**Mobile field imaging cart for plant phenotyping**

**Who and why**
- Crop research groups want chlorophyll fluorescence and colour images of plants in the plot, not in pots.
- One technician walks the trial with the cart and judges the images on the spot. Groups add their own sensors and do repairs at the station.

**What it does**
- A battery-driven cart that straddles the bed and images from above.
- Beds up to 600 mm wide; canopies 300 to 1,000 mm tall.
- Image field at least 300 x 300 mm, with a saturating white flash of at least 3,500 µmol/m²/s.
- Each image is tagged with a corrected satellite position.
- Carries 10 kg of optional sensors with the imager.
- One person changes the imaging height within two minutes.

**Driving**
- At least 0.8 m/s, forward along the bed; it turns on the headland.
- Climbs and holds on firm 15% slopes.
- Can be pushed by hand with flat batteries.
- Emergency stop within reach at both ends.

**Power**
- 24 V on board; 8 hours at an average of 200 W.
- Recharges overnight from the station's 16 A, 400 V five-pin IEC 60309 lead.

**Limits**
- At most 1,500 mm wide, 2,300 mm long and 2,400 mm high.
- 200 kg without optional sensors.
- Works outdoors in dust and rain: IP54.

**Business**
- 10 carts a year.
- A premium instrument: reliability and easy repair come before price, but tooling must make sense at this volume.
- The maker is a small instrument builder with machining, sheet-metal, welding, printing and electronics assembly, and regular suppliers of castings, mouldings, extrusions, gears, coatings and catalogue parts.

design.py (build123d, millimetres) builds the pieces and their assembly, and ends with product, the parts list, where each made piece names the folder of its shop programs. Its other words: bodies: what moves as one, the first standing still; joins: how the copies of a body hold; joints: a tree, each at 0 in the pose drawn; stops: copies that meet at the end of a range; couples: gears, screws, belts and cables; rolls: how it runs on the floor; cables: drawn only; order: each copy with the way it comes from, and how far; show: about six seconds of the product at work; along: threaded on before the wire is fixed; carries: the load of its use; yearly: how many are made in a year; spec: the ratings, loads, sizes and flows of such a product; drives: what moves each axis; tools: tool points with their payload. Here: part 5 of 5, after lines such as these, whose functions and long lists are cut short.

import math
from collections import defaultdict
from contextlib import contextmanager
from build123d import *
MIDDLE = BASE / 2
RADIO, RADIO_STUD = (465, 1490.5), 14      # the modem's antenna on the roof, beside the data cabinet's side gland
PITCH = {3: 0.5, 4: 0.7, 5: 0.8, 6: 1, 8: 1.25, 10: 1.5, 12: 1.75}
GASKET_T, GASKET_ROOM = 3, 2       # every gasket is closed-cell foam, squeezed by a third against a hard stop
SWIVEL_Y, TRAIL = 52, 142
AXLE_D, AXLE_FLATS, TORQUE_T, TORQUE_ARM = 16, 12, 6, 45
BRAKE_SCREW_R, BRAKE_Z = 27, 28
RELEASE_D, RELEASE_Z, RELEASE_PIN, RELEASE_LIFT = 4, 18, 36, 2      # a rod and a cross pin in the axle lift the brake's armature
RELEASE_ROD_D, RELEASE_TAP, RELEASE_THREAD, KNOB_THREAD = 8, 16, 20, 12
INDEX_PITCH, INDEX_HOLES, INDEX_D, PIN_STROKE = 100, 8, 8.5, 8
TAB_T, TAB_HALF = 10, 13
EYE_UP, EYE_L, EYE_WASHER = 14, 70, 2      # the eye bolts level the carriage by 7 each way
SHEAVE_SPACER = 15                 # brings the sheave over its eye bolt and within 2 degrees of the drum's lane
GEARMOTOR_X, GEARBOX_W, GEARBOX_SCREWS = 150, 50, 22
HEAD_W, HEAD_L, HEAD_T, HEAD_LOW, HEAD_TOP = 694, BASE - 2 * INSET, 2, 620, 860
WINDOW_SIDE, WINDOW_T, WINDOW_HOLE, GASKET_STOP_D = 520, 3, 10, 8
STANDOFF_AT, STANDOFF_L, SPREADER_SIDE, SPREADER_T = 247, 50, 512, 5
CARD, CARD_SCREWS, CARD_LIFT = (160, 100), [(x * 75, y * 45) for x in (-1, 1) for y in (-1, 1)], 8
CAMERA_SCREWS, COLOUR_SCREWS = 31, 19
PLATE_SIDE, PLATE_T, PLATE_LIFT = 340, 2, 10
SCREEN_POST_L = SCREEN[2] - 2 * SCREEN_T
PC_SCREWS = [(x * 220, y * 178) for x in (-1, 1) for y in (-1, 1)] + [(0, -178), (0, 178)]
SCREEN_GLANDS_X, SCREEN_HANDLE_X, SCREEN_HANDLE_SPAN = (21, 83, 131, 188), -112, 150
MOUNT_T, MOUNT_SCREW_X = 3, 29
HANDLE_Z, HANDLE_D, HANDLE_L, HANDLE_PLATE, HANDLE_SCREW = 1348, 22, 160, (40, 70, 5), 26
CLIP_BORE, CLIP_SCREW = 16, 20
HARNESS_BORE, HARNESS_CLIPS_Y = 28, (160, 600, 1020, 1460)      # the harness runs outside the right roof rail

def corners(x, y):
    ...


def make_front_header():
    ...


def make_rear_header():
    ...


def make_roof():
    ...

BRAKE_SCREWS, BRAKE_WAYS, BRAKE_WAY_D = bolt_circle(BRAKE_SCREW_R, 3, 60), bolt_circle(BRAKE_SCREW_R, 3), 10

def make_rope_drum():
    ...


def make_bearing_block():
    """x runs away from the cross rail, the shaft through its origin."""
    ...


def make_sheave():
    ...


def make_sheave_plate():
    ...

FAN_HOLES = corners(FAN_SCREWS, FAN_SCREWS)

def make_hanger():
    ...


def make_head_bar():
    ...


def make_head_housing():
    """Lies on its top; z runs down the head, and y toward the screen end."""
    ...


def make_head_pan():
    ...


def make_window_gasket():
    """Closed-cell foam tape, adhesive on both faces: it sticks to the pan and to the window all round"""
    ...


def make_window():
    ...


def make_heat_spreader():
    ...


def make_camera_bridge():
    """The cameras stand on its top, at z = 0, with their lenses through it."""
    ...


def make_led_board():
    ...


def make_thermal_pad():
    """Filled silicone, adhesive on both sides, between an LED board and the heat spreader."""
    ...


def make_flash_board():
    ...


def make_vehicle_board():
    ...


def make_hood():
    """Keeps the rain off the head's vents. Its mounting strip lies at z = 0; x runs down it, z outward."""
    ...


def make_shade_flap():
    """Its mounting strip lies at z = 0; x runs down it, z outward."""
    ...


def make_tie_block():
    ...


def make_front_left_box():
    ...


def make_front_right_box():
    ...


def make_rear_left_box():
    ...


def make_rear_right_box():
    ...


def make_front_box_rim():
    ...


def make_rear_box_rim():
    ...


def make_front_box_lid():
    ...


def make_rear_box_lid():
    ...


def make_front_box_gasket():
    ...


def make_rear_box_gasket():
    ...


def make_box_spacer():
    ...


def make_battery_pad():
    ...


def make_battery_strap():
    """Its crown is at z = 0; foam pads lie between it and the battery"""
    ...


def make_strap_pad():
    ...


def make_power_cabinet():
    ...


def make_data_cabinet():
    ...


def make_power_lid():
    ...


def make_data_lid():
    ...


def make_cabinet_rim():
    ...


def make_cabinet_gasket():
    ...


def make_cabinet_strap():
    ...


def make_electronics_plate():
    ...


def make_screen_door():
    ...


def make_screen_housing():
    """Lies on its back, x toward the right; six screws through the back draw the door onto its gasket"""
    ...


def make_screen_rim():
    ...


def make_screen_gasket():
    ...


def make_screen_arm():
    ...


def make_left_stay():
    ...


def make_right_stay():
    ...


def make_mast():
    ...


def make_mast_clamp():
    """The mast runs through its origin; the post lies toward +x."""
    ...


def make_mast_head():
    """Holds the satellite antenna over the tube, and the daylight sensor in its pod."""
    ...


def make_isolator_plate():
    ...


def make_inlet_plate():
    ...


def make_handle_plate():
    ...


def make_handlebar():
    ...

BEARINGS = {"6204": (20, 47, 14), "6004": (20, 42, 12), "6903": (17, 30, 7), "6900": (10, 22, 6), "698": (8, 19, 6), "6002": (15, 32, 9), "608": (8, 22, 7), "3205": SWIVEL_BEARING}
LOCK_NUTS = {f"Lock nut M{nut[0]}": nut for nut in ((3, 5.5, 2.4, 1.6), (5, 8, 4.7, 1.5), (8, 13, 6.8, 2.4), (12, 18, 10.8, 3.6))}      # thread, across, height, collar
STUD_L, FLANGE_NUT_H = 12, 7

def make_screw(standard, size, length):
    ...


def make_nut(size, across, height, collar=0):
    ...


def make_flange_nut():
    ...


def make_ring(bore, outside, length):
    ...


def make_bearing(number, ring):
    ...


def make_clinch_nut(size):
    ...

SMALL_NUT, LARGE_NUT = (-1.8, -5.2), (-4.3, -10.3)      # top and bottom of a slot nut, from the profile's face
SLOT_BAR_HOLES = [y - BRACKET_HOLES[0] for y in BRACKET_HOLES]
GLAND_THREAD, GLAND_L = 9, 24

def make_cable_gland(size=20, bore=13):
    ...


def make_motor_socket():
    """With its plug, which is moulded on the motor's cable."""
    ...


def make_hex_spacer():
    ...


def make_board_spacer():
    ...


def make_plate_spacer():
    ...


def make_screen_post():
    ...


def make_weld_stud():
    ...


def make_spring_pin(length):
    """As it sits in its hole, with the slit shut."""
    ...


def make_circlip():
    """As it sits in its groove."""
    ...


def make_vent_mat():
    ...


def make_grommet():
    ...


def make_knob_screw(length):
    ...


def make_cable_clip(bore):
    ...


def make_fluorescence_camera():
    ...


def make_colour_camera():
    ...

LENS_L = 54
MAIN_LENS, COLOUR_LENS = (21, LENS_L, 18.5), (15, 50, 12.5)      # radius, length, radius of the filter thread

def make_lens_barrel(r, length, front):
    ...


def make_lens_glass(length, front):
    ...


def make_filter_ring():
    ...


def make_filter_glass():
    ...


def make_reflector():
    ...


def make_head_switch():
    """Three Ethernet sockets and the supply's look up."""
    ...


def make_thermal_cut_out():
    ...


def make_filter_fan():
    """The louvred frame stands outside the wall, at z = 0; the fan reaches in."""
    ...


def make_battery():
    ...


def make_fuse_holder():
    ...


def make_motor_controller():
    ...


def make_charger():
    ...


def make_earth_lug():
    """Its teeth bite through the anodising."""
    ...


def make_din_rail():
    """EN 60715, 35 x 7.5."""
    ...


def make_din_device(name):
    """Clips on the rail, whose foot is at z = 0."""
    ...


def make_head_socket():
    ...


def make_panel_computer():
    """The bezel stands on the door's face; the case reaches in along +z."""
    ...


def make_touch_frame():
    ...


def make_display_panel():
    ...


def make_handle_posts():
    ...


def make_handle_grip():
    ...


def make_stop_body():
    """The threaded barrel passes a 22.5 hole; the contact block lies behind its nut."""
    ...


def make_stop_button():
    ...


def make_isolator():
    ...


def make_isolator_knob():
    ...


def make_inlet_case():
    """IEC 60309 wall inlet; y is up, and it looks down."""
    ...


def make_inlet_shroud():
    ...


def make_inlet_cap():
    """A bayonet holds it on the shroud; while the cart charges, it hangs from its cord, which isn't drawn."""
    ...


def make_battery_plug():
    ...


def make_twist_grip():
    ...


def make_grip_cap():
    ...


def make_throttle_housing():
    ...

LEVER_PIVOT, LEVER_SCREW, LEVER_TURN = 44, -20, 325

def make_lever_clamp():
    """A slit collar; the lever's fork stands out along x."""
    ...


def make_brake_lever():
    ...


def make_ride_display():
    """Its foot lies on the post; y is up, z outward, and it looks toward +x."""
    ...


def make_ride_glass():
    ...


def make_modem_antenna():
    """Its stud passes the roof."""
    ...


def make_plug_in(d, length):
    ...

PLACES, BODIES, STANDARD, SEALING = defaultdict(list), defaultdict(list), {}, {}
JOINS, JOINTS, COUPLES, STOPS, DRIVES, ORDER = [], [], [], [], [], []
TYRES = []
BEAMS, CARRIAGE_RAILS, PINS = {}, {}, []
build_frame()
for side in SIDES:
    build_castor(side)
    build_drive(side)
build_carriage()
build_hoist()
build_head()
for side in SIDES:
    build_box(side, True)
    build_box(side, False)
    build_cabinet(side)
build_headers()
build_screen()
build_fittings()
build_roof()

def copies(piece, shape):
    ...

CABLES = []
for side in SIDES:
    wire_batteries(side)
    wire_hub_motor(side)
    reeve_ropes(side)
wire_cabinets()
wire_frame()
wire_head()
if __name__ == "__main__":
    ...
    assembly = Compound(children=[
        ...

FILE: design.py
        *copies("Bearing block", make_bearing_block()),  # Bearing block
        *copies("Bearing 6002 inner", make_bearing("6002", "inner")),  # Bearing 6002 inner
        *copies("Bearing 6002 outer", make_bearing("6002", "outer")),  # Bearing 6002 outer
        *copies("Rope drum", make_rope_drum()),  # Rope drum
        *copies("Spring pin 5x30", make_spring_pin(30)),  # Spring pin 5x30
        *copies("Spring pin 5x22", make_spring_pin(22)),  # Spring pin 5x22
        *copies("Sheave plate", make_sheave_plate()),  # Sheave plate
        *copies("Sheave spacer", make_ring(8.1, 12, SHEAVE_SPACER)),  # Sheave spacer
        *copies("Sheave", make_sheave()),  # Sheave
        *copies("Circlip", make_circlip()),  # Circlip
        *copies("Bearing 608 inner", make_bearing("608", "inner")),  # Bearing 608 inner
        *copies("Bearing 608 outer", make_bearing("608", "outer")),  # Bearing 608 outer
        *copies("Shim", make_ring(8.1, 12, 2)),  # Shim
        *copies("Lock nut M8", make_nut(*LOCK_NUTS["Lock nut M8"])),  # Lock nut M8
        *copies("Head housing", make_head_housing()),  # Head housing
        *copies("Clinch nut M4", make_clinch_nut(4)),  # Clinch nut M4
        *copies("Cable gland", make_cable_gland()),  # Cable gland
        *copies("Gland nut", make_nut(20, 26, 5)),  # Gland nut
        *copies("Wide gland", make_cable_gland(25, 17)),  # Wide gland
        *copies("Wide black gland", make_cable_gland(25, 17)),  # Wide black gland
        *copies("Wide gland nut", make_nut(25, 30, 5)),  # Wide gland nut
        *copies("Motor socket", make_motor_socket()),  # Motor socket
        *copies("Filter fan", make_filter_fan()),  # Filter fan
        *copies("Vent mat", make_vent_mat()),  # Vent mat
        *copies("Head bar", make_head_bar()),  # Head bar
        *copies("Shade flap", make_shade_flap()),  # Shade flap
        *copies("Hood", make_hood()),  # Hood
        *copies("Head pan", make_head_pan()),  # Head pan
        *copies("Window gasket", make_window_gasket()),  # Window gasket
        *copies("Gasket stop", make_ring(4.3, GASKET_STOP_D, GASKET_ROOM + WINDOW_T)),  # Gasket stop
        *copies("Window", make_window()),  # Window
        *copies("Hex spacer", make_hex_spacer()),  # Hex spacer
        *copies("Heat spreader", make_heat_spreader()),  # Heat spreader
        *copies("Thermal pad", make_thermal_pad()),  # Thermal pad
        *copies("LED board", make_led_board()),  # LED board
        *copies("Reflector", make_reflector()),  # Reflector
        *copies("Board spacer", make_board_spacer()),  # Board spacer
        *copies("Flash board", make_flash_board()),  # Flash board
        *copies("Head switch", make_head_switch()),  # Head switch
        *copies("Thermal cut-out", make_thermal_cut_out()),  # Thermal cut-out
        *copies("Camera bridge", make_camera_bridge()),  # Camera bridge
        *copies("Fluorescence camera", make_fluorescence_camera()),  # Fluorescence camera
        *copies("Colour camera", make_colour_camera()),  # Colour camera
        *copies("Main lens barrel", make_lens_barrel(*MAIN_LENS)),  # Main lens barrel
        *copies("Main lens glass", make_lens_glass(*MAIN_LENS[1:])),  # Main lens glass
        *copies("Colour lens barrel", make_lens_barrel(*COLOUR_LENS)),  # Colour lens barrel
        *copies("Colour lens glass", make_lens_glass(*COLOUR_LENS[1:])),  # Colour lens glass
        *copies("Filter ring", make_filter_ring()),  # Filter ring
        *copies("Filter glass", make_filter_glass()),  # Filter glass
        *copies("Hanger", make_hanger()),  # Hanger
        *copies("Front left box", make_front_left_box()),  # Front left box
        *copies("Weld stud", make_weld_stud()),  # Weld stud
        *copies("Tie block", make_tie_block()),  # Tie block
        *copies("Front box rim", make_front_box_rim()),  # Front box rim
        *copies("Box spacer", make_box_spacer()),  # Box spacer
        *copies("Battery pad", make_battery_pad()),  # Battery pad
        *copies("Battery", make_battery()),  # Battery
        *copies("Battery strap", make_battery_strap()),  # Battery strap
        *copies("Strap pad", make_strap_pad()),  # Strap pad
        *copies("Flange nut", make_flange_nut()),  # Flange nut
        *copies("Fuse holder", make_fuse_holder()),  # Fuse holder
        *copies("Front box gasket", make_front_box_gasket()),  # Front box gasket
        *copies("Front box lid", make_front_box_lid()),  # Front box lid
        *copies("Rear left box", make_rear_left_box()),  # Rear left box
        *copies("Rear box rim", make_rear_box_rim()),  # Rear box rim
        *copies("Motor controller", make_motor_controller()),  # Motor controller
        *copies("Rear box gasket", make_rear_box_gasket()),  # Rear box gasket
        *copies("Rear box lid", make_rear_box_lid()),  # Rear box lid
        *copies("Cabinet strap", make_cabinet_strap()),  # Cabinet strap
        *copies("Power cabinet", make_power_cabinet()),  # Power cabinet
        *copies("Cabinet rim", make_cabinet_rim()),  # Cabinet rim
        *copies("Black gland", make_cable_gland()),  # Black gland
        *copies("Plate spacer", make_plate_spacer()),  # Plate spacer
        *copies("Electronics plate", make_electronics_plate()),  # Electronics plate
        *copies("DIN rail", make_din_rail()),  # DIN rail
        *copies("Fuse block", make_din_device("Fuse block")),  # Fuse block
        *copies("Safety relay", make_din_device("Safety relay")),  # Safety relay
        *copies("Contactor", make_din_device("Contactor")),  # Contactor
        *copies("Hoist driver", make_din_device("Hoist driver")),  # Hoist driver
        *copies("Vehicle board", make_vehicle_board()),  # Vehicle board
        *copies("Cabinet gasket", make_cabinet_gasket()),  # Cabinet gasket
        *copies("Power lid", make_power_lid()),  # Power lid
        *copies("Head socket", make_head_socket()),  # Head socket
        *copies("Front right box", make_front_right_box()),  # Front right box
        *copies("Battery plug", make_battery_plug()),  # Battery plug
        *copies("Lock nut M3", make_nut(*LOCK_NUTS["Lock nut M3"])),  # Lock nut M3
        *copies("Rear right box", make_rear_right_box()),  # Rear right box
        *copies("Data cabinet", make_data_cabinet()),  # Data cabinet
        *copies("Converter", make_din_device("Converter")),  # Converter
        *copies("Ethernet switch", make_din_device("Ethernet switch")),  # Ethernet switch
        *copies("Satellite receiver", make_din_device("Satellite receiver")),  # Satellite receiver
        *copies("Data lid", make_data_lid()),  # Data lid
        *copies("Front header", make_front_header()),  # Front header
        *copies("Rear header", make_rear_header()),  # Rear header
        *copies("Stop body", make_stop_body()),  # Stop body
        *copies("Stop button", make_stop_button()),  # Stop button
        *copies("Stop nut", make_nut(22, 27, 5)),  # Stop nut
        *copies("Screen arm", make_screen_arm()),  # Screen arm
        *copies("Left stay", make_left_stay()),  # Left stay
        *copies("Right stay", make_right_stay()),  # Right stay
        *copies("Screen housing", make_screen_housing()),  # Screen housing
        *copies("Screen door", make_screen_door()),  # Screen door
        *copies("Screen post", make_screen_post()),  # Screen post
        *copies("Screen rim", make_screen_rim()),  # Screen rim
        *copies("Clinch nut M6", make_clinch_nut(6)),  # Clinch nut M6
        *copies("Handle posts", make_handle_posts()),  # Handle posts
        *copies("Handle grip", make_handle_grip()),  # Handle grip
        *copies("Panel computer", make_panel_computer()),  # Panel computer
        *copies("Touch frame", make_touch_frame()),  # Touch frame
        *copies("Display panel", make_display_panel()),  # Display panel
        *copies("Screen gasket", make_screen_gasket()),  # Screen gasket
        *copies("Inlet plate", make_inlet_plate()),  # Inlet plate
        *copies("Inlet case", make_inlet_case()),  # Inlet case
        *copies("Inlet shroud", make_inlet_shroud()),  # Inlet shroud
        *copies("Inlet cap", make_inlet_cap()),  # Inlet cap
        *copies("Isolator plate", make_isolator_plate()),  # Isolator plate
        *copies("Isolator", make_isolator()),  # Isolator

        *copies("Isolator knob", make_isolator_knob()),  # Isolator knob
        *copies("Charge guard", make_fuse_holder()),  # Charge guard
        *copies("Charger", make_charger()),  # Charger
        *copies("Earth lug", make_earth_lug()),  # Earth lug
        *copies("Mast clamp", make_mast_clamp()),  # Mast clamp
        *copies("Mast", make_mast()),  # Mast
        *copies("Grommet", make_grommet()),  # Grommet
        *copies("Knob screw", make_knob_screw(KNOB_THREAD)),  # Knob screw
        *copies("Mast head", make_mast_head()),  # Mast head
        *copies("Satellite antenna", make_plug_in(20, 42)),  # Satellite antenna
        *copies("Daylight sensor", make_plug_in(12, 22)),  # Daylight sensor
        *copies("Handle plate", make_handle_plate()),  # Handle plate
        *copies("Handlebar", make_handlebar()),  # Handlebar
        *copies("Lever clamp", make_lever_clamp()),  # Lever clamp
        *copies("Brake lever", make_brake_lever()),  # Brake lever
        *copies("Throttle housing", make_throttle_housing()),  # Throttle housing
        *copies("Twist grip", make_twist_grip()),  # Twist grip
        *copies("Grip cap", make_grip_cap()),  # Grip cap
        *copies("Ride display", make_ride_display()),  # Ride display
        *copies("Ride glass", make_ride_glass()),  # Ride glass
        *copies("Cable clip", make_cable_clip(CLIP_BORE)),  # Cable clip
        *copies("Harness clip", make_cable_clip(HARNESS_BORE)),  # Harness clip
        *copies("Roof", make_roof()),  # Roof
        *copies("Modem antenna", make_modem_antenna()),  # Modem antenna
        *copies("Antenna nut", make_nut(12, 17, 5)),  # Antenna nut
        *copies("Sealing washer", make_ring(5.3, 10, 1)),  # Sealing washer
        *copies("Bolt M12x150", make_screw("ISO4017", 12, 150)),  # Bolt M12x150
        *copies("Bolt M12x30", make_screw("ISO4017", 12, 30)),  # Bolt M12x30
        *copies("Button screw M3x6", make_screw("ISO7380", 3, 6)),  # Button screw M3x6
        *copies("Button screw M4x10", make_screw("ISO7380", 4, 10)),  # Button screw M4x10
        *copies("Button screw M4x12", make_screw("ISO7380", 4, 12)),  # Button screw M4x12
        *copies("Button screw M4x16", make_screw("ISO7380", 4, 16)),  # Button screw M4x16
        *copies("Button screw M4x25", make_screw("ISO7380", 4, 25)),  # Button screw M4x25
        *copies("Button screw M4x6", make_screw("ISO7380", 4, 6)),  # Button screw M4x6
        *copies("Button screw M5x10", make_screw("ISO7380", 5, 10)),  # Button screw M5x10
        *copies("Button screw M5x12", make_screw("ISO7380", 5, 12)),  # Button screw M5x12
        *copies("Button screw M5x16", make_screw("ISO7380", 5, 16)),  # Button screw M5x16
        *copies("Button screw M5x20", make_screw("ISO7380", 5, 20)),  # Button screw M5x20
        *copies("Button screw M5x8", make_screw("ISO7380", 5, 8)),  # Button screw M5x8
        *copies("Button screw M6x12", make_screw("ISO7380", 6, 12)),  # Button screw M6x12
        *copies("Button screw M8x25", make_screw("ISO7380", 8, 25)),  # Button screw M8x25
        *copies("Button screw M8x60", make_screw("ISO7380", 8, 60)),  # Button screw M8x60
        *copies("Cap screw M3x10", make_screw("ISO4762", 3, 10)),  # Cap screw M3x10
        *copies("Cap screw M3x25", make_screw("ISO4762", 3, 25)),  # Cap screw M3x25
        *copies("Cap screw M4x10", make_screw("ISO4762", 4, 10)),  # Cap screw M4x10
        *copies("Cap screw M4x14", make_screw("ISO4762", 4, 14)),  # Cap screw M4x14
        *copies("Cap screw M5x10", make_screw("ISO4762", 5, 10)),  # Cap screw M5x10
        *copies("Cap screw M5x65", make_screw("ISO4762", 5, 65)),  # Cap screw M5x65
        *copies("Cap screw M5x8", make_screw("ISO4762", 5, 8)),  # Cap screw M5x8
        *copies("Cap screw M6x10", make_screw("ISO4762", 6, 10)),  # Cap screw M6x10
        *copies("Cap screw M6x14", make_screw("ISO4762", 6, 14)),  # Cap screw M6x14
        *copies("Cap screw M8x14", make_screw("ISO4762", 8, 14)),  # Cap screw M8x14
        *copies("Cap screw M8x16", make_screw("ISO4762", 8, 16)),  # Cap screw M8x16
        *copies("Cap screw M8x20", make_screw("ISO4762", 8, 20)),  # Cap screw M8x20
        *copies("Cap screw M8x40", make_screw("ISO4762", 8, 40)),  # Cap screw M8x40
        *copies("Cap screw M8x45", make_screw("ISO4762", 8, 45)),  # Cap screw M8x45
        *copies("Cap screw M8x65", make_screw("ISO4762", 8, 65)),  # Cap screw M8x65
        *copies("Countersunk screw M5x16", make_screw("ISO10642", 5, 16)),  # Countersunk screw M5x16
        *copies("Countersunk screw M5x30", make_screw("ISO10642", 5, 30)),  # Countersunk screw M5x30
        *copies("Countersunk screw M5x35", make_screw("ISO10642", 5, 35)),  # Countersunk screw M5x35
        *copies("Sealing button screw M3x8", make_screw("ISO7380", 3, 8)),  # Sealing button screw M3x8
        *copies("Sealing button screw M4x10", make_screw("ISO7380", 4, 10)),  # Sealing button screw M4x10
        *copies("Sealing button screw M4x16", make_screw("ISO7380", 4, 16)),  # Sealing button screw M4x16
        *copies("Sealing button screw M4x8", make_screw("ISO7380", 4, 8)),  # Sealing button screw M4x8
        *copies("Sealing button screw M5x12", make_screw("ISO7380", 5, 12)),  # Sealing button screw M5x12
        *copies("Sealing cap screw M5x50", make_screw("ISO4762", 5, 50)),  # Sealing cap screw M5x50
        *copies("Set screw M5x10", make_screw("ISO4026", 5, 10)),  # Set screw M5x10
        *copies("Set screw M5x6", make_screw("ISO4026", 5, 6)),  # Set screw M5x6
        *copies("Set screw M6x10", make_screw("ISO4026", 6, 10)),  # Set screw M6x10
    ])


def made(material, finish, *names):
    return {name: {"folder": name.lower().replace(" ", "_"), "material": material, "finish": finish} for name in names}


def bought(name, finish, material, grams=None, threads=()):
    return {"bought": name, "finish": finish, "material": material, **({"grams": grams} if grams else {}), **({"threads": list(threads)} if threads else {})}


def thread(male, d, start, end, pitch=None):
    return {"male": male, "d": d, "pitch": pitch or PITCH[d], "from": list(start), "to": list(end)}


def tapped(d, points, start, end):
    return [thread(False, d, (x, y, start), (x, y, end)) for x, y in points]


PROFILE_ALLOY, PLATE_ALLOY, SHEET_ALLOY, STAINLESS = "aluminium 6063-T6", "aluminium 6061-T6", "aluminium 5052-H32", "stainless steel 304"
ANODISED, BLACK, WHITE, GREY = "anodised aluminium", "black plastic", "#e4e7ea plastic", "#b9bcbd plastic"
CENTRE = [(0, 0)]
WHEEL, BRAKE = "pneumatic wheel 4.00-8 with steel rim, 250 kg", "spring-applied holding brake 24 V 10 W 4 N m, with release ring"
MOTOR = "frameless brushless outrunner motor 24 V 300 W, 116 x 22, with three Hall sensors"
INDEX, GEARMOTOR = "index plunger M12x1.5 with 8 mm pin, spring, rest position and reed contact", "DC motor with self-locking worm gearbox 24 V 60 W, 14 N m at 10 rpm, hollow shaft 15, with encoder"
COMPUTER, HANDLE = "19 inch touch panel computer 24 V 45 W IP65", "bow handle 150"
STOP, SWITCH = "latching emergency stop button 22 mm, two break contacts, IP65", "enclosed rotary isolator switch with circuit breaker 63 A DC IP65"
INLET, THROTTLE = "wall inlet IEC 60309 16 A 400 V 3P+N+E, IP67, with cap", "twist throttle 5 V with Hall sensor and self-centring thumb rocker, for a 22 mm bar"
LEVER, RIDE = "brake lever with cut-off switch, for a 22 mm bar", "speed and charge display 24 V"
MAIN_OPTIC, COLOUR_OPTIC, FILTER = "C-mount lens 6 mm f/1.4", "C-mount lens 5 mm f/1.8", "band-pass filter 690 to 770 nm in a ring M37"
GLAND_THREADS, WIDE_THREADS = ([thread(True, size, (0, 0, 0), (0, 0, -GLAND_THREAD), 1.5)] for size in (20, 25))
C_MOUNT = 0.794

PIECES = {
    **made(PROFILE_ALLOY, ANODISED, "Corner post", "Inner post", "Brace", "Roof rail", "Cross rail", "Lower rail", "Carriage rail", "Carriage beam", "Head bar", "Mast", "Box spacer"),
    **made(PLATE_ALLOY, ANODISED, "Foot plate", "Foot bracket", "Swivel cap", "Fork crown", "Fork plate", "Tie rod", "Mast clamp", "Bearing block", "Rope drum", "Cabinet strap", "Pin tab",
           "Heat spreader", "Wheel bush", "Wheel spacer", "Slider sleeve"),
    **made(PLATE_ALLOY, "aluminium", "Rotor hub", "Rotor cup", "Stator carrier"),
    **made(PLATE_ALLOY, "#2b2b2d anodised aluminium", "Hub shell", "Gear cover", "Motor cover"),
    **made(SHEET_ALLOY, "#e6ebf0 paint", "Front header", "Rear header", "Roof"),
    **made(SHEET_ALLOY, "#c6c8c5 paint", "Power cabinet", "Data cabinet", "Power lid", "Data lid", "Cabinet rim", "Tie block",
           "Front left box", "Front right box", "Rear left box", "Rear right box", "Front box rim", "Rear box rim", "Front box lid", "Rear box lid",
           "Screen housing", "Screen rim", "Screen door"),
    **made(SHEET_ALLOY, "#797c82 paint", "Head housing", "Head pan"),
    **made(SHEET_ALLOY, ANODISED, "Hood", "Shade flap", "Camera bridge", "Electronics plate"),
    **made(STAINLESS, "stainless steel", "Knee gusset", "Top gusset", "Hanger", "Sheave plate", "Motor bracket", "Hoist shaft", "Battery strap",
           "Screen arm", "Left stay", "Right stay", "Isolator plate", "Inlet plate", "Handle plate", "Handlebar", "Release rod"),
    **made("structural steel S355", "zinc steel", "Fork bridge", "Fork leg"),
    **made("wear steel 450 HB", "zinc steel", "Torque plate"),
    **made("alloy steel 42CrMo4", "zinc steel", "King pin", "Swivel collar", "Hub axle", "Planet carrier"),
    **made("alloy steel 42CrMo4", "steel", "Ring gear"),
    **made("case-hardening steel 16MnCr5", "steel", "Sun gear", "Planet wheel", "Planet pinion"),
    **made("steel C45", "steel", "Carrier lid", "Carrier pillar"),
    **made("acetal (POM)", "#d9a21b plastic", "Slider"),
    **made("acetal (POM)", BLACK, "Sheave"),
    **made("PA12", BLACK, "Mast head"),
    **made("acrylic", "clear", "Window"),
    **made("rubber EPDM", "black rubber", "Duct bung"),
    **made("foam", "black foam", "Front box gasket", "Rear box gasket", "Cabinet gasket", "Screen gasket", "Window gasket", "Battery pad", "Strap pad"),      # closed-cell EPDM
    **made("FR4", "white plastic", "LED board"),
    **made("FR4", "green plastic", "Flash board", "Vehicle board"),
    **made("silicone", "grey rubber", "Thermal pad"),
    **{name: {"bought": f"{standard} M{size}x{length}", "finish": "stainless steel", "material": STAINLESS} for name, (standard, size, length) in STANDARD.items()},
    **{name: bought(f"sealing screw M{size}x{length} with an O-ring under its head, sizes of {standard}", "stainless steel", STAINLESS, threads=[thread(True, size, (0, 0, 0), (0, 0, -length))])
       for name, (standard, size, length) in SEALING.items()},
    **{f"Bearing {number} {ring}": {"bought": f"BEARING {number}"} for number in BEARINGS if number != "3205" for ring in ("inner", "outer")},
    **{f"Bearing 3205 {ring}": bought("sealed double-row angular contact ball bearing 3205-2RS", "steel", "bearing steel 100Cr6", grams) for ring, grams in (("inner", 60), ("outer", 110))},
    **{name: {"bought": f"ISO10511 M{nut[0]}", "finish": "stainless steel", "material": STAINLESS} for name, nut in LOCK_NUTS.items()},
    "Axle nut": {"bought": f"ISO4032 M{AXLE_D}x1.5"},
    "Foot screw": {"bought": "ISO4762 M8x35", "finish": "zinc steel", "material": "alloy steel 42CrMo4"},
    "Flange nut": bought("flanged lock nut DIN 6926 M5", "stainless steel", STAINLESS, threads=tapped(5, CENTRE, 0, FLANGE_NUT_H)),
    "Nut M5": {"bought": "ISO4032 M5", "finish": "stainless steel", "material": STAINLESS},
    "Clinch nut M4": {"bought": "CLINCH M4"},
    "Clinch nut M6": {"bought": "CLINCH M6"},
    "Sealing washer": {"bought": "NYLON M5"},
    **{f"Spring pin 5x{length}": bought(f"slotted spring pin ISO 8752 5 x {length}", "stainless steel", "stainless spring steel 301") for length in (22, 30)},
    "Cover O-ring": {"bought": "ORING 144x2", "material": "rubber NBR"},
    "Release pin": {"bought": f"ISO2338 {RELEASE_D}x{RELEASE_PIN}"},
    "Release knob": bought("knurled knob screw M6x20 with a locking and sealing patch", BLACK, "steel", 10, [thread(True, 6, (0, 0, RELEASE_THREAD), (0, 0, 0))]),
    "Bearing shim": bought("shim washer 20 x 26, from a set of 0.2 to 0.8 thick", "steel", "steel"),
    "Cable seal": bought("cable sealing sleeve for a 7 mm cable in an 8 mm bore", "black rubber", "rubber EPDM"),
    "Vent mat": bought("self-adhesive air filter mat G3, 188 x 40 x 5", "grey foam", "foam"),
    "Lip seal": bought("radial shaft seal 20 x 35 x 6", "black rubber", "rubber NBR", 8),
    "Grommet": bought("push-in rubber grommet 11", "black rubber", "rubber EPDM"),
    "Stator key": bought("parallel key DIN 6885 A 5 x 5 x 10", "steel", "steel C45"),
    **{f"Large washer M{size}": bought(f"large washer ISO 7093 M{size}", "stainless steel", STAINLESS) for size in (5, 8)},
    "Gasket stop": bought("spacer tube 4.3 x 8 x 5", "stainless steel", STAINLESS),
    "Clamp washer": bought("heavy washer DIN 7349 M12", "zinc steel", "steel"),
    "Heavy washer M5": bought("heavy washer DIN 7349 M5", "stainless steel", STAINLESS),
    "Sheave spacer": bought("spacer tube 8 x 12 x 15", "stainless steel", STAINLESS),
    "Shim": bought("spacer washer 8 x 12 x 2", "stainless steel", STAINLESS),
    "Plate spacer": bought("hexagon spacer M5 x 10, male and female", "stainless steel", STAINLESS, threads=[thread(True, 5, (0, 0, 0), (0, 0, -8)), *tapped(5, CENTRE, PLATE_LIFT, 2)]),
    "Screen post": bought("hexagon spacer M4 x 105, male and female", "aluminium", "aluminium", threads=[thread(True, 4, (0, 0, 0), (0, 0, -6)), *tapped(4, CENTRE, SCREEN_POST_L, SCREEN_POST_L - 12)]),
    "Small slot nut": bought("roll-in slot nut M5 with spring ball, for a 5 mm slot", "zinc steel", "steel", threads=tapped(5, CENTRE, *SMALL_NUT)),
    "Slot bar": bought("slot nut bar 4 x M5 with spring ball, for a 5 mm slot", "zinc steel", "steel", threads=tapped(5, [(x, 0) for x in SLOT_BAR_HOLES], *SMALL_NUT)),
    **{f"Large slot nut M{size}": bought(f"roll-in slot nut M{size} with spring ball, for an 8 mm slot", "zinc steel", "steel", threads=tapped(size, CENTRE, *LARGE_NUT)) for size in (5, 8)},
    "Cast angle": bought("die-cast angle bracket 40 x 40 for slotted profile", "aluminium", "aluminium A380"),
    "Cable gland": bought("cable gland M20 IP68, with a seal for one cable of 5 to 13 mm or two of up to 6", WHITE, "PA6", threads=GLAND_THREADS),
    "Black gland": bought("black cable gland M20 IP68, with a seal for one cable of 5 to 13 mm or two of up to 6", BLACK, "PA6", threads=GLAND_THREADS),
    "Gland nut": bought("gland lock nut M20x1.5", GREY, "PA6", threads=[thread(False, 20, (0, 0, 0), (0, 0, 5), 1.5)]),
    "Wide gland": bought("cable gland M25 IP68, with a 17 mm seal that has a hole for each cable", WHITE, "PA6", threads=WIDE_THREADS),
    "Wide black gland": bought("black cable gland M25 IP68, with a 17 mm seal that has a hole for each cable", BLACK, "PA6", threads=WIDE_THREADS),
    "Wide gland nut": bought("gland lock nut M25x1.5", GREY, "PA6", threads=[thread(False, 25, (0, 0, 0), (0, 0, 5), 1.5)]),
    "Motor socket": bought("round panel socket M20 with its plug, 3 poles 30 A and 8 for signals, IP67", BLACK, "PA6", 45, GLAND_THREADS),
    "Hex spacer": bought("hexagon spacer M4 x 50, tapped at both ends", "aluminium", "aluminium", threads=tapped(4, CENTRE, 0, STANDOFF_L)),
    "Board spacer": bought("hexagon spacer M3 x 8, male and female", "nickel", "brass", threads=[thread(True, 3, (0, 0, 0), (0, 0, -4)), *tapped(3, CENTRE, CARD_LIFT, 2)]),
    "Weld stud": bought("weld stud ISO 13918 PT M5x12 of AlMg3", "aluminium", "aluminium", threads=[thread(True, 5, (0, 0, 1.5), (0, 0, STUD_L))]),
    "Eye bolt": bought("eye bolt M5x70", "stainless steel", STAINLESS, threads=[thread(True, 5, (0, 0, 0), (0, 0, -EYE_L))]),
    "Knob screw": bought("knurled knob screw M6x12", BLACK, "steel", 8, [thread(True, 6, (0, 0, KNOB_THREAD), (0, 0, 0))]),
    "Cable clip": bought("screw-down cable clip 16", BLACK, "PA6"),
    "Harness clip": bought("screw-down cable clip 28", BLACK, "PA6"),
    "Castor rim": bought(WHEEL, "#c01a22 paint", "steel", 1500),
    "Castor tyre": bought(WHEEL, "#343234 rubber", "rubber NR", 1700),
    "Tyre valve": bought(WHEEL, "black rubber", "rubber NR", 10),
    "Drive tyre": bought("puncture-proof lug tyre 13x5.00-6.5", "#282627 rubber", "rubber NR", 2300),
    "Stator": bought(MOTOR, "copper", "electrical steel M400-50A", 1000),
    "Magnet ring": bought(MOTOR, "nickel", "steel", 320),
    "Brake body": bought(BRAKE, "blackened steel", "steel", 290, tapped(4, BRAKE_SCREWS, BRAKE_Z, BRAKE_Z - 9)),
    "Brake disc": bought(BRAKE, "#6b5a44 plastic", "steel", 30),
    "Index body": bought(INDEX, "stainless steel", STAINLESS, 16, [thread(True, 12, (0, 0, 0), (0, 0, -TAB_T), 1.5)]),
    "Index pin": bought(INDEX, BLACK, STAINLESS, 20),
    "Hoist gearmotor": bought(GEARMOTOR, "#3a3c40 paint", "aluminium", 1900, tapped(5, [(x, y) for y, x in corners(GEARBOX_SCREWS, 14)], GEARBOX_W / 2, GEARBOX_W / 2 - 10)),
    "Hoist output": bought(GEARMOTOR, "steel", "steel", 280),
    "Limit sensor": bought("inductive proximity sensor 24 V, 5 mm range on all metals", BLACK, "PBT-GF30", 20),
    "Slack switch": bought("roller-lever limit switch, positive opening, 24 V 2 A, IP67", BLACK, "PBT-GF30", 45),
    "Circlip": bought("internal circlip DIN 472 22 x 1", "stainless steel", "stainless spring steel 301"),
    "Fluorescence camera": bought("cooled CCD camera 1.4 megapixel, 16 bit, 12 V 12 W", "#24407a anodised aluminium", "aluminium", 900,
                                  [thread(False, 25.4, (0, 0, 0), (0, 0, 6), C_MOUNT), *tapped(4, corners(CAMERA_SCREWS, CAMERA_SCREWS), 0, 9)]),
    "Colour camera": bought("CMOS colour camera 2560 x 1920, 12 V 3 W", "#2b2b2d anodised aluminium", "aluminium", 140,
                            [thread(False, 25.4, (0, 0, 0), (0, 0, 6), C_MOUNT), *tapped(3, corners(COLOUR_SCREWS, COLOUR_SCREWS), 0, 9)]),
    "Main lens barrel": bought(MAIN_OPTIC, BLACK, "aluminium", 90, [thread(True, 25.4, (0, 0, 0), (0, 0, 4), C_MOUNT), thread(False, 37, (0, 0, -LENS_L), (0, 0, 4 - LENS_L), 0.75)]),
    "Main lens glass": bought(MAIN_OPTIC, "clear", "glass", 60),
    "Colour lens glass": bought(COLOUR_OPTIC, "clear", "glass", 35),
    "Colour lens barrel": bought(COLOUR_OPTIC, BLACK, "aluminium", 45, [thread(True, 25.4, (0, 0, 0), (0, 0, 4), C_MOUNT)]),
    "Filter glass": bought(FILTER, "clear", "glass"),
    "Filter ring": bought(FILTER, BLACK, "aluminium", None, [thread(True, 37, (0, 0, 0), (0, 0, 3), 0.75)]),
    "Reflector": bought("parabolic LED reflector 68 mm, self-adhesive", "chrome", "PC"),
    "Head switch": bought("gigabit Ethernet switch, three ports, 12 V 2 W, in a flanged case", "#45484c plastic", "aluminium", 110),
    "Thermal cut-out": bought("bimetal thermal switch, opens at 70 C, 24 V 10 A", "aluminium", "aluminium", 8),
    "Filter fan": bought("filter fan 24 V 3 W IP54 with grille and finger guard, cut-out 92 x 92", "#a9aba8 plastic", "ABS", 220, tapped(4, FAN_HOLES, 0, 9)),
    "Battery": bought("LiFePO4 battery pack 25.6 V 20 Ah with protection board (BMS) and thermistor", "#1f4f9a plastic", "ABS", 4400),
    "Fuse holder": bought("battery fuse 20 A 32 V in a holder with plus and minus studs", BLACK, "PA6", 60),
    "Charge guard": bought("potted blocking diode with fuse 25 A 32 V, IP67", BLACK, "aluminium", 90),
    "Charger": bought("on-board LiFePO4 charger, 230 V 3 A in, isolated 29 V 20 A out, fused, IP66", "aluminium", "aluminium", 2800),
    "Earth lug": bought("toothed ring terminal M5 for 2.5 mm2", "tin", "copper"),
    "Motor controller": bought("brushless motor controller 24 V 25 A with brake output and RS-485", "aluminium", "aluminium", 520),
    "DIN rail": bought("DIN rail 35 x 7.5, 320 long", "zinc steel", "steel"),
    "Fuse block": bought("fuse and distribution block 24 V 63 A, six ways, DIN rail clip", GREY, "PA6", 220),
    "Contactor": bought("DC contactor 24 V 63 A, DIN rail clip", "#45484c plastic", "PA6", 420),
    "Safety relay": bought("two-channel safety relay 24 V 2 W, DIN rail clip", "#e2c018 plastic", "PA6", 170),
    "Hoist driver": bought("DC motor driver 24 V 10 A, DIN rail clip", "#2e7d4f plastic", "PA6", 160),
    "Converter": bought("DC converter 24 V to 12 V 60 W, DIN rail clip", "aluminium", "aluminium", 380),
    "Ethernet switch": bought("Ethernet switch, five ports, 12 V 4 W, DIN rail clip", "#45484c plastic", "aluminium", 300),
    "Satellite receiver": bought("RTK satellite receiver with mobile-network modem 12 V 6 W, DIN rail clip", GREY, "ABS", 200),
    "Head socket": bought("heavy-duty connector, 2 poles 40 A and 8 for signals, keyed socket with its plug, IP65", "#5c5752 paint", "aluminium", 260),
    "Panel computer": bought(COMPUTER, "stainless steel", "aluminium", 4300, tapped(4, PC_SCREWS, 0, -6)),
    "Touch frame": bought(COMPUTER, "#0d0e10 plastic", "PC", 150),
    "Display panel": bought(COMPUTER, "#a9c4ac plastic", "PC", 1200),
    "Handle posts": bought(HANDLE, "aluminium", "aluminium", threads=tapped(5, [(s * SCREEN_HANDLE_SPAN / 2, 0) for s in (-1, 1)], 0, 14)),
    "Handle grip": bought(HANDLE, BLACK, "PA6"),
    "Stop body": bought(STOP, "#e2c018 plastic", "PA6", 45, [thread(True, 22, (0, 0, 0), (0, 0, -14), 1)]),
    "Stop button": bought(STOP, "#c8161d plastic", "PA6", 15),
    "Stop nut": bought("lock nut M22x1 of a panel button", BLACK, "PA6", threads=[thread(False, 22, (0, 0, 0), (0, 0, 5), 1)]),
    "Isolator": bought(SWITCH, "#d3d7dc plastic", "PC", 380, tapped(4, [(x, 0) for x in (-MOUNT_SCREW_X, MOUNT_SCREW_X)], 0, 10)),
    "Isolator knob": bought(SWITCH, BLACK, "PA6", 12),
    "Inlet case": bought(INLET, WHITE, "PA6", 170, tapped(4, [(x, 0) for x in (-MOUNT_SCREW_X, MOUNT_SCREW_X)], 0, 10)),
    "Inlet shroud": bought(INLET, "#d03038 plastic", "PA6", 70),
    "Inlet cap": bought(INLET, "#d03038 plastic", "PA6", 25),
    "Battery plug": bought("two-pole battery connector 50 A with flange gasket, mated pair, IP65", "#1c5fc0 plastic", "PC", 70),
    "Twist grip": bought(THROTTLE, "#2f3034 rubber", "TPE", 70),
    "Grip cap": bought(THROTTLE, "aluminium", "aluminium", 12),
    "Throttle housing": bought(THROTTLE, "#3a2328 plastic", "PA6", 50, [thread(False, 5, (HANDLE_D / 2, 0, 11), (22, 0, 11))]),
    "Lever clamp": bought(LEVER, BLACK, "aluminium", 45, [thread(False, 4, (LEVER_SCREW, -0.75, 0), (LEVER_SCREW, -7, 0))]),
    "Brake lever": bought(LEVER, "aluminium", "aluminium", 22),
    "Ride display": bought(RIDE, BLACK, "ABS", 90),
    "Ride glass": bought(RIDE, "#9cc0e0 plastic", "PC", 10),
    "Satellite antenna": bought("helical multi-band satellite antenna 3.3 V", BLACK, "ABS", 18),
    "Modem antenna": bought("mobile-network roof antenna with M12x1 stud and seal", BLACK, "ABS", 60, [thread(True, 12, (0, 0, 0), (0, 0, -RADIO_STUD), 1)]),
    "Antenna nut": bought("lock nut M12x1 of a roof antenna", "nickel", "brass", threads=[thread(False, 12, (0, 0, 0), (0, 0, 5), 1)]),
    "Daylight sensor": bought("quantum light sensor 400 to 700 nm", BLACK, "ABS", 10),
}


def without_empty(steps):
    return [{**s, "steps": without_empty(s["steps"])} if "group" in s else s for s in steps if "group" in s or s["put"]]


PINS_OUT, PINS_IN = ({pin[0]: stroke for pin in PINS} for stroke in (PIN_STROKE, 0))

product = {
    "name": "Rover FluorCam field phenotyping cart",
    "yearly": 10,
    "pieces": PIECES,
    "bodies": dict(BODIES),
    "joins": JOINS,
    "joints": JOINTS,
    "stops": STOPS,
    "couples": COUPLES,
    "drives": DRIVES,
    "tools": [{"on": "Head pan-1", "at": [0, MIDDLE, HEAD_LOW], "payload_kg": 10}],
    "carries": [{"on": ["Carriage beam-1"], "newtons": 100}],      # optional sensors, in the front beam's free slots
    "rolls": {"along": [0, 1, 0], "wheels": TYRES},
    # Each cable is drawn with its sheath and carries both poles; only the short leads inside boxes and cabinets are single wires
    # Supply: four LiFePO4 packs in parallel, 25.6 V 80 Ah, each behind its own 20 A fuse. The red cables (2 x 4 mm2, 40 A at most) tie each rear pack to its
    # front one, and the left side to the front right box. The blue main (2 x 10 mm2, 70 A) runs from there through the isolator and its 63 A breaker to the
    # power cabinet's fuse block; it carries 52 A at the drives' peak, 60 with the hoist, and 48 in a flash.
    # Charging: one phase, neutral and earth go from the inlet to the isolated charger, and the earth on to the frame. The charger's 29 V reach the packs
    # through a diode and a 25 A fuse.
    #   24 V switched, through two contactors in series: the safety relay drops both when a stop button is pressed or the lamps' cut-out opens
    #     hub motors, 14 A rated and 21 A peak each: controller in each rear box, black cable down the rear post; phases, Hall sensors and brake
    #       share the plug and the cable through the axle; the controller's brake output releases the spring brake, so it closes without power
    #     hoist motor, 3 A rated and 8 A peak, with its encoder, and two limit sensors: hoist driver, by the roof harness. The driver's enable input is wired
    #       through the four index pins' contacts, so it runs only with all of them out, and its 'down' input through the four slack-rope switches
    #     imaging head, 38 A for the 0.8 s of a flash, and only at a standstill: flash board, by the head socket and the grey loop (2 x 6 mm2 and three pairs);
    #       that board feeds each LED board behind a 10 A fuse and, behind a 3 A fuse, two fans, the cameras and their Ethernet switch (12 V 2 A)
    #   24 V steady, 10 A: safety relay, vehicle board (5 V 1 A) and fan in the power cabinet; by the red arc, the data cabinet's fan, converter and the computer
    #   12 V 5 A from the converter: Ethernet switch, satellite receiver (antenna on the mast) with its modem (antenna on the roof)
    # Signals: an RS-485 bus from the vehicle board to the controllers, hoist driver, flash board, receiver, computer and ride display, which reads throttle
    # and brake lever; Ethernet (green) from the switches in the head and in the data cabinet to the computer, which also reads the daylight sensor.
    "cables": CABLES,
    "order": without_empty(ORDER),
    "show": [{"move": PINS_OUT, "seconds": 0.4},
             {"move": {"lift": 600}, "seconds": 1.5},
             {"move": {"roll": 1200}, "seconds": 2},
             {"move": {"lift": 100}, "seconds": 1.3},
             {"move": PINS_IN, "seconds": 0.4},
             {"light": True, "seconds": 0.8},
             {"move": {"roll": 1200 - 2 * TRAIL, "left swivel": 180, "right swivel": -180}, "seconds": 1}],
    "spec": {"grams": 200000,
             "volts": 24, "watts": 200, "run_hours": 8, "ip": 54},
}
